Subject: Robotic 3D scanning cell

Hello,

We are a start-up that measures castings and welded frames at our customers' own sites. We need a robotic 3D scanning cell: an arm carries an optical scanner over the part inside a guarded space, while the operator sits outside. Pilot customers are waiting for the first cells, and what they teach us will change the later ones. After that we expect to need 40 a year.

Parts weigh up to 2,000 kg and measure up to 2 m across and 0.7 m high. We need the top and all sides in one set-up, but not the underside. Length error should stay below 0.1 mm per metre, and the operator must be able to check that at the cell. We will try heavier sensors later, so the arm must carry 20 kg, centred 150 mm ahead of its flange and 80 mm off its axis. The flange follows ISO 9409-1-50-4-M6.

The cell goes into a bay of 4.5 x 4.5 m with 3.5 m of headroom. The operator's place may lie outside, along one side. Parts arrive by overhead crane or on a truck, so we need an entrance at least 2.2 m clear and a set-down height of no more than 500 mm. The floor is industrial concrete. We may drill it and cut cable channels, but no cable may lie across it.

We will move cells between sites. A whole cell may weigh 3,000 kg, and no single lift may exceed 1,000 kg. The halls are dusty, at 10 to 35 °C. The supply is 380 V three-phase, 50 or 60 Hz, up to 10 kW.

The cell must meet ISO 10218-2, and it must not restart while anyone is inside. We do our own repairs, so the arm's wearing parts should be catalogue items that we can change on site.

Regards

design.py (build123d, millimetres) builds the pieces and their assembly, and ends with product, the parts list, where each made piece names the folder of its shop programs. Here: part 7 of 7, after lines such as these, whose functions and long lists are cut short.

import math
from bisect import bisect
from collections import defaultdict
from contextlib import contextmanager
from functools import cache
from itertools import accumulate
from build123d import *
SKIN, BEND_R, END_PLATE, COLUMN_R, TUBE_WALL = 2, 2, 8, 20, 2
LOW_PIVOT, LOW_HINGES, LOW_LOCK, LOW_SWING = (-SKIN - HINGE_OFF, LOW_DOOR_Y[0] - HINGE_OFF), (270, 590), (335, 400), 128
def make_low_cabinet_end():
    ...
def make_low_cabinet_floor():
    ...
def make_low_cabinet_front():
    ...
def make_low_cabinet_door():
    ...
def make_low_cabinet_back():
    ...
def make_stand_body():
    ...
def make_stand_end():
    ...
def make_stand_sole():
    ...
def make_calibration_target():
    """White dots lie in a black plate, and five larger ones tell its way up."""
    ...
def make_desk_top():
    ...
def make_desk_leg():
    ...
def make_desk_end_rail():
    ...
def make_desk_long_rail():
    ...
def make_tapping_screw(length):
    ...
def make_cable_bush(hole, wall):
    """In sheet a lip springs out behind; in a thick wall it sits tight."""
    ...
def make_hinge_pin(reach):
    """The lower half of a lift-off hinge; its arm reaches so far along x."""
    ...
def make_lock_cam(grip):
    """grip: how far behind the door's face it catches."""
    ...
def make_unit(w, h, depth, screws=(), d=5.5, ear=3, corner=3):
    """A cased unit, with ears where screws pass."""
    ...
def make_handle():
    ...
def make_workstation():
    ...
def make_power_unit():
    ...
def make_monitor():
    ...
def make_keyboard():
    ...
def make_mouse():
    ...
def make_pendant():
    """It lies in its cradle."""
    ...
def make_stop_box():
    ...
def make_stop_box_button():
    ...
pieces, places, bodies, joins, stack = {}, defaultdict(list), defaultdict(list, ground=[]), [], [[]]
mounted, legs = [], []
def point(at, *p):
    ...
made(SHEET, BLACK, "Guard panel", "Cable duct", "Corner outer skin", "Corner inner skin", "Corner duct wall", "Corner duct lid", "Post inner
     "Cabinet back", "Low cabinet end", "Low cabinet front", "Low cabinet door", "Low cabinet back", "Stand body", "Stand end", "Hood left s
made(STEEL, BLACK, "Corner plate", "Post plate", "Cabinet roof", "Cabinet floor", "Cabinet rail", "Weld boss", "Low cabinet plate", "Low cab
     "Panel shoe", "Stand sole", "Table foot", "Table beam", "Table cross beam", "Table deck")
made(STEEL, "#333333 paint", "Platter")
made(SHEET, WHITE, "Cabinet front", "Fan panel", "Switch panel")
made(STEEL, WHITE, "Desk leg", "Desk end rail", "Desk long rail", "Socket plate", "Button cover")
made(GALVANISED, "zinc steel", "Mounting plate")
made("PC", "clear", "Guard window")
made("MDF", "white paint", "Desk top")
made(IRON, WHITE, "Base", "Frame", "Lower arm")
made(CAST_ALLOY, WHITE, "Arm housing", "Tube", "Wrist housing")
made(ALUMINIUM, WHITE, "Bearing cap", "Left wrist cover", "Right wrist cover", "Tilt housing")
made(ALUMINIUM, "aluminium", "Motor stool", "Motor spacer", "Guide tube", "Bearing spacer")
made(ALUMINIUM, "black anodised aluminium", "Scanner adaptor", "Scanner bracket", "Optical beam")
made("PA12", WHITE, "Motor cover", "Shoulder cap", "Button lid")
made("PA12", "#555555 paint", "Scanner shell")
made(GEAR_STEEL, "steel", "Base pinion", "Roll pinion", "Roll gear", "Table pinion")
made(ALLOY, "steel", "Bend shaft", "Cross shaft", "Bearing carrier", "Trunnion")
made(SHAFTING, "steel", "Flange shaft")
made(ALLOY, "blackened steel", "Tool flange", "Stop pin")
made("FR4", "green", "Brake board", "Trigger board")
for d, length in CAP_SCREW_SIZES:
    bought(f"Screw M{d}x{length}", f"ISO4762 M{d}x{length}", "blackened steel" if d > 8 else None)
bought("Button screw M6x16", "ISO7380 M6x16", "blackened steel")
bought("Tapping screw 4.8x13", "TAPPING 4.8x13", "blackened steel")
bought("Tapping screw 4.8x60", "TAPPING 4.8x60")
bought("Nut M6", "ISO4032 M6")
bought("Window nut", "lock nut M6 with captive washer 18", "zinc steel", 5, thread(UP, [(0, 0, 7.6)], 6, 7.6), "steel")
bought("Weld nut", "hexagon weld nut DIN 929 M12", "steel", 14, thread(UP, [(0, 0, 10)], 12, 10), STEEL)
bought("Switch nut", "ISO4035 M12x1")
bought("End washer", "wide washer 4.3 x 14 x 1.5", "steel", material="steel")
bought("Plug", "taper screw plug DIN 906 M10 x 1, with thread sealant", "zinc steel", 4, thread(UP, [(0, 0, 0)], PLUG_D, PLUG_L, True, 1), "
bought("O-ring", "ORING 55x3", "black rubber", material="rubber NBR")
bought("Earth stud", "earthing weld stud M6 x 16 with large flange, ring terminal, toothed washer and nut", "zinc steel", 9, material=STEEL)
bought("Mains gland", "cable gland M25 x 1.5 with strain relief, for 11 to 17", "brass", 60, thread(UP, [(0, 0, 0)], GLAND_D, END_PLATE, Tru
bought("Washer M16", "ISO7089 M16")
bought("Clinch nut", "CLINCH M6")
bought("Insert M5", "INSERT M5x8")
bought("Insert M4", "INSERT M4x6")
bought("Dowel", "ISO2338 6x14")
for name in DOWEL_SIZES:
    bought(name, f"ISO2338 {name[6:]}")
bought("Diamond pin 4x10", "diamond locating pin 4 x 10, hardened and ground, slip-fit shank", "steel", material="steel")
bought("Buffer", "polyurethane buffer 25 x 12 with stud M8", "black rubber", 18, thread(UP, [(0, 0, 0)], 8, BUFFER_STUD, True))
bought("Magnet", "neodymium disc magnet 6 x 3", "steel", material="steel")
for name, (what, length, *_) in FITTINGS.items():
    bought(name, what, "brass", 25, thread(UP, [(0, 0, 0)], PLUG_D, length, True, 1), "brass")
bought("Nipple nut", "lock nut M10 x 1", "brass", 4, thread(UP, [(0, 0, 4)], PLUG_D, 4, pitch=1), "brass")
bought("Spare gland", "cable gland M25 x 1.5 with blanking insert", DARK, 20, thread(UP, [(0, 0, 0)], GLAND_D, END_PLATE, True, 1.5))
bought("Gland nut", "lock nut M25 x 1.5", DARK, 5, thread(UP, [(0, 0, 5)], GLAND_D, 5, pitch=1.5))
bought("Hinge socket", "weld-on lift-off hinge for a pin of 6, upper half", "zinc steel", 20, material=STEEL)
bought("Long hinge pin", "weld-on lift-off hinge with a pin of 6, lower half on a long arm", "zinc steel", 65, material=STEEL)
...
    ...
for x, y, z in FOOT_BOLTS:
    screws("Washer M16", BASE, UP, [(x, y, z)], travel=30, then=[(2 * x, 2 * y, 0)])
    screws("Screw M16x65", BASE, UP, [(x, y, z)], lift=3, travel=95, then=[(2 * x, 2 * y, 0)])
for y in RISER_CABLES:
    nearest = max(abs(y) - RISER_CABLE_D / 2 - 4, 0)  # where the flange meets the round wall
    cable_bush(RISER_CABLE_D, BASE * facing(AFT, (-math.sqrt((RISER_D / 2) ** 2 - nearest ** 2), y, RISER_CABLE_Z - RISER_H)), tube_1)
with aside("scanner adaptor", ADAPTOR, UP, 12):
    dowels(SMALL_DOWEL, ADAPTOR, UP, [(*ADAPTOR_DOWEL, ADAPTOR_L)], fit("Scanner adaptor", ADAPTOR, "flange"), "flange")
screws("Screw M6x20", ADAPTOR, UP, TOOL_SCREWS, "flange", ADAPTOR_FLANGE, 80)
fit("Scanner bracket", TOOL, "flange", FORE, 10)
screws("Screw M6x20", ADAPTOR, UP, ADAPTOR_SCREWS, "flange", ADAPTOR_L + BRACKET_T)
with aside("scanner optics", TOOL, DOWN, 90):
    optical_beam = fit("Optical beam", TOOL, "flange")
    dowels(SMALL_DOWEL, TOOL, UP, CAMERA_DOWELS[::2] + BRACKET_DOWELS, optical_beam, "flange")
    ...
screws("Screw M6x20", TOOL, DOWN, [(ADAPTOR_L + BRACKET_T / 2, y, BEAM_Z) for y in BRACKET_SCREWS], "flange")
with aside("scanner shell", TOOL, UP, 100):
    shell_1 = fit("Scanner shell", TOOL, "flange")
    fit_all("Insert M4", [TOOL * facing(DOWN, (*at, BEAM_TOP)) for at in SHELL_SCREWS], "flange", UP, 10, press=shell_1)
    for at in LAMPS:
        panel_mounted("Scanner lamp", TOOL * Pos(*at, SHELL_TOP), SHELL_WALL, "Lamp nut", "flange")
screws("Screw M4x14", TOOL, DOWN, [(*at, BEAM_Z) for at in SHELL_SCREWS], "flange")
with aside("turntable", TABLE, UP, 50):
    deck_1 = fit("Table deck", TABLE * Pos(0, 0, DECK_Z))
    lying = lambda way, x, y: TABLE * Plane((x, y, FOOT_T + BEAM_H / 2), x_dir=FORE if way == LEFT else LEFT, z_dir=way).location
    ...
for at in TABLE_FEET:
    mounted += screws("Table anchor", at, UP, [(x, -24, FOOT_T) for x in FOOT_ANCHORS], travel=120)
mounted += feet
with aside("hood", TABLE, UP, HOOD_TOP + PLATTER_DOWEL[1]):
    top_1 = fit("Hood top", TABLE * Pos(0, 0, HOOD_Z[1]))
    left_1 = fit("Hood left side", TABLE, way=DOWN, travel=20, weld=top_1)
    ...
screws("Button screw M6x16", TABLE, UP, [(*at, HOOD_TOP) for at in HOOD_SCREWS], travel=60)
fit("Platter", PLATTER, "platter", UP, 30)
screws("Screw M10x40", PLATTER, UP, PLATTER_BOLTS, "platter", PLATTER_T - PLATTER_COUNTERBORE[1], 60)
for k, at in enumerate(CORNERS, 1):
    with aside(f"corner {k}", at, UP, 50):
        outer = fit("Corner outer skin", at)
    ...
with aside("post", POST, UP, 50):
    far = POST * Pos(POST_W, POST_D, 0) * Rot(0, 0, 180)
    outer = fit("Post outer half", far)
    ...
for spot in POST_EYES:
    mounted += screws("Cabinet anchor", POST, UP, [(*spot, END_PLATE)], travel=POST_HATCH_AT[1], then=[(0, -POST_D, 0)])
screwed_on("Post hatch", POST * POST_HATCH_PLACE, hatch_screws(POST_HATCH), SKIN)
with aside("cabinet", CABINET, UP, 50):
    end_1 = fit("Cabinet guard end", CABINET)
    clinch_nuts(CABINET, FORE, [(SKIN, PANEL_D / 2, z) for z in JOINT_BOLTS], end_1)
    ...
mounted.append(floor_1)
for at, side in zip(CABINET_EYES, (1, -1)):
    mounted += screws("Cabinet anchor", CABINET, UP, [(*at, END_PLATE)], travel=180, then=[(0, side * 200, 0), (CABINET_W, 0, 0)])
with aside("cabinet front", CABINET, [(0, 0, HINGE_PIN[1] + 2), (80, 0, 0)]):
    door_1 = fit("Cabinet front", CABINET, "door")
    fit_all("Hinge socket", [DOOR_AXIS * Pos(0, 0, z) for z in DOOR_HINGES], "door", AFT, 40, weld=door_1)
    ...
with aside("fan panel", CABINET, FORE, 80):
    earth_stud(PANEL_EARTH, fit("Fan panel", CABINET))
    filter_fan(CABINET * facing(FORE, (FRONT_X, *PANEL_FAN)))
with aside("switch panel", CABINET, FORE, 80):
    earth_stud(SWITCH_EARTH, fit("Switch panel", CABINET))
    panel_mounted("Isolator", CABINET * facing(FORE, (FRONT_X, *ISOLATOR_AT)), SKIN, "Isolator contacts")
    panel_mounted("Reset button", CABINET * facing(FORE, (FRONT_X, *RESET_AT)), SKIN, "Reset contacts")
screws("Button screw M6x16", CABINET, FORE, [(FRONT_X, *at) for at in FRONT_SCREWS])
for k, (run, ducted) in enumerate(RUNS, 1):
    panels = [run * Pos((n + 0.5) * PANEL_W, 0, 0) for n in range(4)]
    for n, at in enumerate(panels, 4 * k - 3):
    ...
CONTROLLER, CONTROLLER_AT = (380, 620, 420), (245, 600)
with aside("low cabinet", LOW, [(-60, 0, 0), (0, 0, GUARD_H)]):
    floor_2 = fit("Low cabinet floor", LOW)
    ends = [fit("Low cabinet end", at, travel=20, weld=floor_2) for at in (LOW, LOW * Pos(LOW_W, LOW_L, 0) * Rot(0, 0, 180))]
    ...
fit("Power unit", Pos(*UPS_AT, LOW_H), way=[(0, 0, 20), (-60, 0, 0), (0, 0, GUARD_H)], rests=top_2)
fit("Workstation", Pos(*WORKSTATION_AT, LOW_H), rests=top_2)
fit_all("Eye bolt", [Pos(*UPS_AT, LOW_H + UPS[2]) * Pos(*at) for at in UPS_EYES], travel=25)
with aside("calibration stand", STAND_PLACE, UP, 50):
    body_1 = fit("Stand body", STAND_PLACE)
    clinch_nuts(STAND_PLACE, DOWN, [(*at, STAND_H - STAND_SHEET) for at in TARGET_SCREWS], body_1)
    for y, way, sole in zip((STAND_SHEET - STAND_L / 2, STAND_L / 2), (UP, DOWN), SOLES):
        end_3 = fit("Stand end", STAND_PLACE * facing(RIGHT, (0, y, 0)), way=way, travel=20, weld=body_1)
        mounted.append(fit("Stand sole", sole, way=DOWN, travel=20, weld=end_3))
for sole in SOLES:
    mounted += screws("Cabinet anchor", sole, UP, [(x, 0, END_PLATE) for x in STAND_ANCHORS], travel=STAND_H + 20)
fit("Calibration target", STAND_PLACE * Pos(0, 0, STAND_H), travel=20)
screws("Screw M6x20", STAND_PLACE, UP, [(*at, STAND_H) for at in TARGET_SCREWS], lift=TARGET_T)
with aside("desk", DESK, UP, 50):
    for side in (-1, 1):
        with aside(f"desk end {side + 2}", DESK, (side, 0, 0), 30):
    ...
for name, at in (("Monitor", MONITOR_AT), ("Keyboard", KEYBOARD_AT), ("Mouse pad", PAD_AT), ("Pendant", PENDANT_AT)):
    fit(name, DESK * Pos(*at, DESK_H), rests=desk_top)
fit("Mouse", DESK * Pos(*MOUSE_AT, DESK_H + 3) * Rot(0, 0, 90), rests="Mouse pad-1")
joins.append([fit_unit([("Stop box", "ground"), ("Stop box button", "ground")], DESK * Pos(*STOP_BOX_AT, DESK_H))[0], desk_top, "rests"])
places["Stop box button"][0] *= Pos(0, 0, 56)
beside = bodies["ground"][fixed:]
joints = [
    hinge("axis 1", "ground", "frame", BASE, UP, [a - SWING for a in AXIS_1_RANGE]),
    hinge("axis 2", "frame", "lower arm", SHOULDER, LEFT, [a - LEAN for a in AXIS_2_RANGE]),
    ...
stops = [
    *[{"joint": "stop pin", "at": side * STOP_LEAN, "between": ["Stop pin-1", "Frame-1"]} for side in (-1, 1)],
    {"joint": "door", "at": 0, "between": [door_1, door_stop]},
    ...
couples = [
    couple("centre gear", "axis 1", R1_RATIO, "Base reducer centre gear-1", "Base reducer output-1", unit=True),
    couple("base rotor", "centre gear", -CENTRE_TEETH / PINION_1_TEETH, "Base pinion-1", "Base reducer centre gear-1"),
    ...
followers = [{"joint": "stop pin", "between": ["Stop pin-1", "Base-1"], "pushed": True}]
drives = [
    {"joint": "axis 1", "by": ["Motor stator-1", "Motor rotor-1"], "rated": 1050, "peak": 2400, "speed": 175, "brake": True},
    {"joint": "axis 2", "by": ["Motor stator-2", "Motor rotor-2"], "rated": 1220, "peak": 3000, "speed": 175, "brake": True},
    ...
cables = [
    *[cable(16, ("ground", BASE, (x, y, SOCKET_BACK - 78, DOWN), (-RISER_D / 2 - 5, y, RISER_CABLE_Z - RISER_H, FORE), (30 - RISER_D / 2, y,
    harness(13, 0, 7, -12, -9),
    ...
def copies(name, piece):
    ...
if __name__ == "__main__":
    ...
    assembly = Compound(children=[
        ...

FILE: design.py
        *copies("Low cabinet floor", make_low_cabinet_floor()),  # Low cabinet floor
        *copies("Cable bush 70", make_cable_bush(*BUSH_SIZES["Cable bush 70"])),  # Cable bush 70
        *copies("Low cabinet end", make_low_cabinet_end()),  # Low cabinet end
        *copies("Low cabinet back", make_low_cabinet_back()),  # Low cabinet back
        *copies("Cable bush 50", make_cable_bush(*BUSH_SIZES["Cable bush 50"])),  # Cable bush 50
        *copies("Arm controller", make_unit(*CONTROLLER)),  # Arm controller
        *copies("Low cabinet front", make_low_cabinet_front()),  # Low cabinet front
        *copies("Short hinge pin", make_hinge_pin(-LOW_PIVOT[0])),  # Short hinge pin
        *copies("Low cabinet door", make_low_cabinet_door()),  # Low cabinet door
        *copies("Cranked cam", make_lock_cam(2 * SKIN + 0.1)),  # Cranked cam
        *copies("Handle", make_handle()),  # Handle
        *copies("Workstation", make_workstation()),  # Workstation
        *copies("Power unit", make_power_unit()),  # Power unit
        *copies("Stand body", make_stand_body()),  # Stand body
        *copies("Stand end", make_stand_end()),  # Stand end
        *copies("Stand sole", make_stand_sole()),  # Stand sole
        *copies("Calibration target", make_calibration_target()),  # Calibration target
        *copies("Desk end rail", make_desk_end_rail()),  # Desk end rail
        *copies("Desk leg", make_desk_leg()),  # Desk leg
        *copies("Desk long rail", make_desk_long_rail()),  # Desk long rail
        *copies("Desk top", make_desk_top()),  # Desk top
        *copies("Tapping screw 4.8x60", make_tapping_screw(60)),  # Tapping screw 4.8x60
        *copies("Monitor", make_monitor()),  # Monitor
        *copies("Keyboard", make_keyboard()),  # Keyboard
        *copies("Mouse pad", make_unit(204, 254, 3, corner=12)),  # Mouse pad
        *copies("Pendant", make_pendant()),  # Pendant
        *copies("Mouse", make_mouse()),  # Mouse
        *copies("Stop box", make_stop_box()),  # Stop box
        *copies("Stop box button", make_stop_box_button()),  # Stop box button
    ])

    product = {
        "name": "Robotic 3D scanning cell",
        "yearly": 40,
        "pieces": {name: words for name, words in pieces.items() if places[name]},
        "bodies": dict(bodies),
        "joins": joins,
        "joints": joints,
        "stops": stops,
        "couples": couples,
        "followers": followers,
        "drives": drives,
        "tools": [{"on": "Tool flange-1", "at": point(TOOL), "payload_kg": 20}],
        "cables": cables,
        "order": stack[0],
        "stands": False,
        "mounted": mounted,  # on the floor
        "beside": beside,
        "carries": [{"on": ["Platter-1"], "newtons": 19620}],
        "spec": {"grams": 2500000, "volts": 380, "watts": 9000},  # the power is the sum of the units' own
        "show": [
            {"move": {"axis 2": 10, "axis 3": 15, "axis 5": 50, "table": 60}, "seconds": 1.2},
            {"move": {"axis 1": -15, "axis 2": 25, "axis 3": 20, "axis 4": 50, "axis 5": 65, "axis 6": -50, "table": 150}, "seconds": 1.2},
            {"move": {"axis 1": 30, "axis 2": 20, "axis 3": 25, "axis 4": -55, "axis 5": 60, "axis 6": 55, "table": 240}, "seconds": 1.4},
            {"move": {"axis 1": 70, "axis 2": 25, "axis 3": -15, "axis 4": 0, "axis 5": 70, "axis 6": 90, "table": 300}, "seconds": 1.2},
            {"move": {"axis 1": 0, "axis 2": 0, "axis 3": 0, "axis 5": 0, "axis 6": 0, "table": 360}, "seconds": 1.4},
        ],
    }
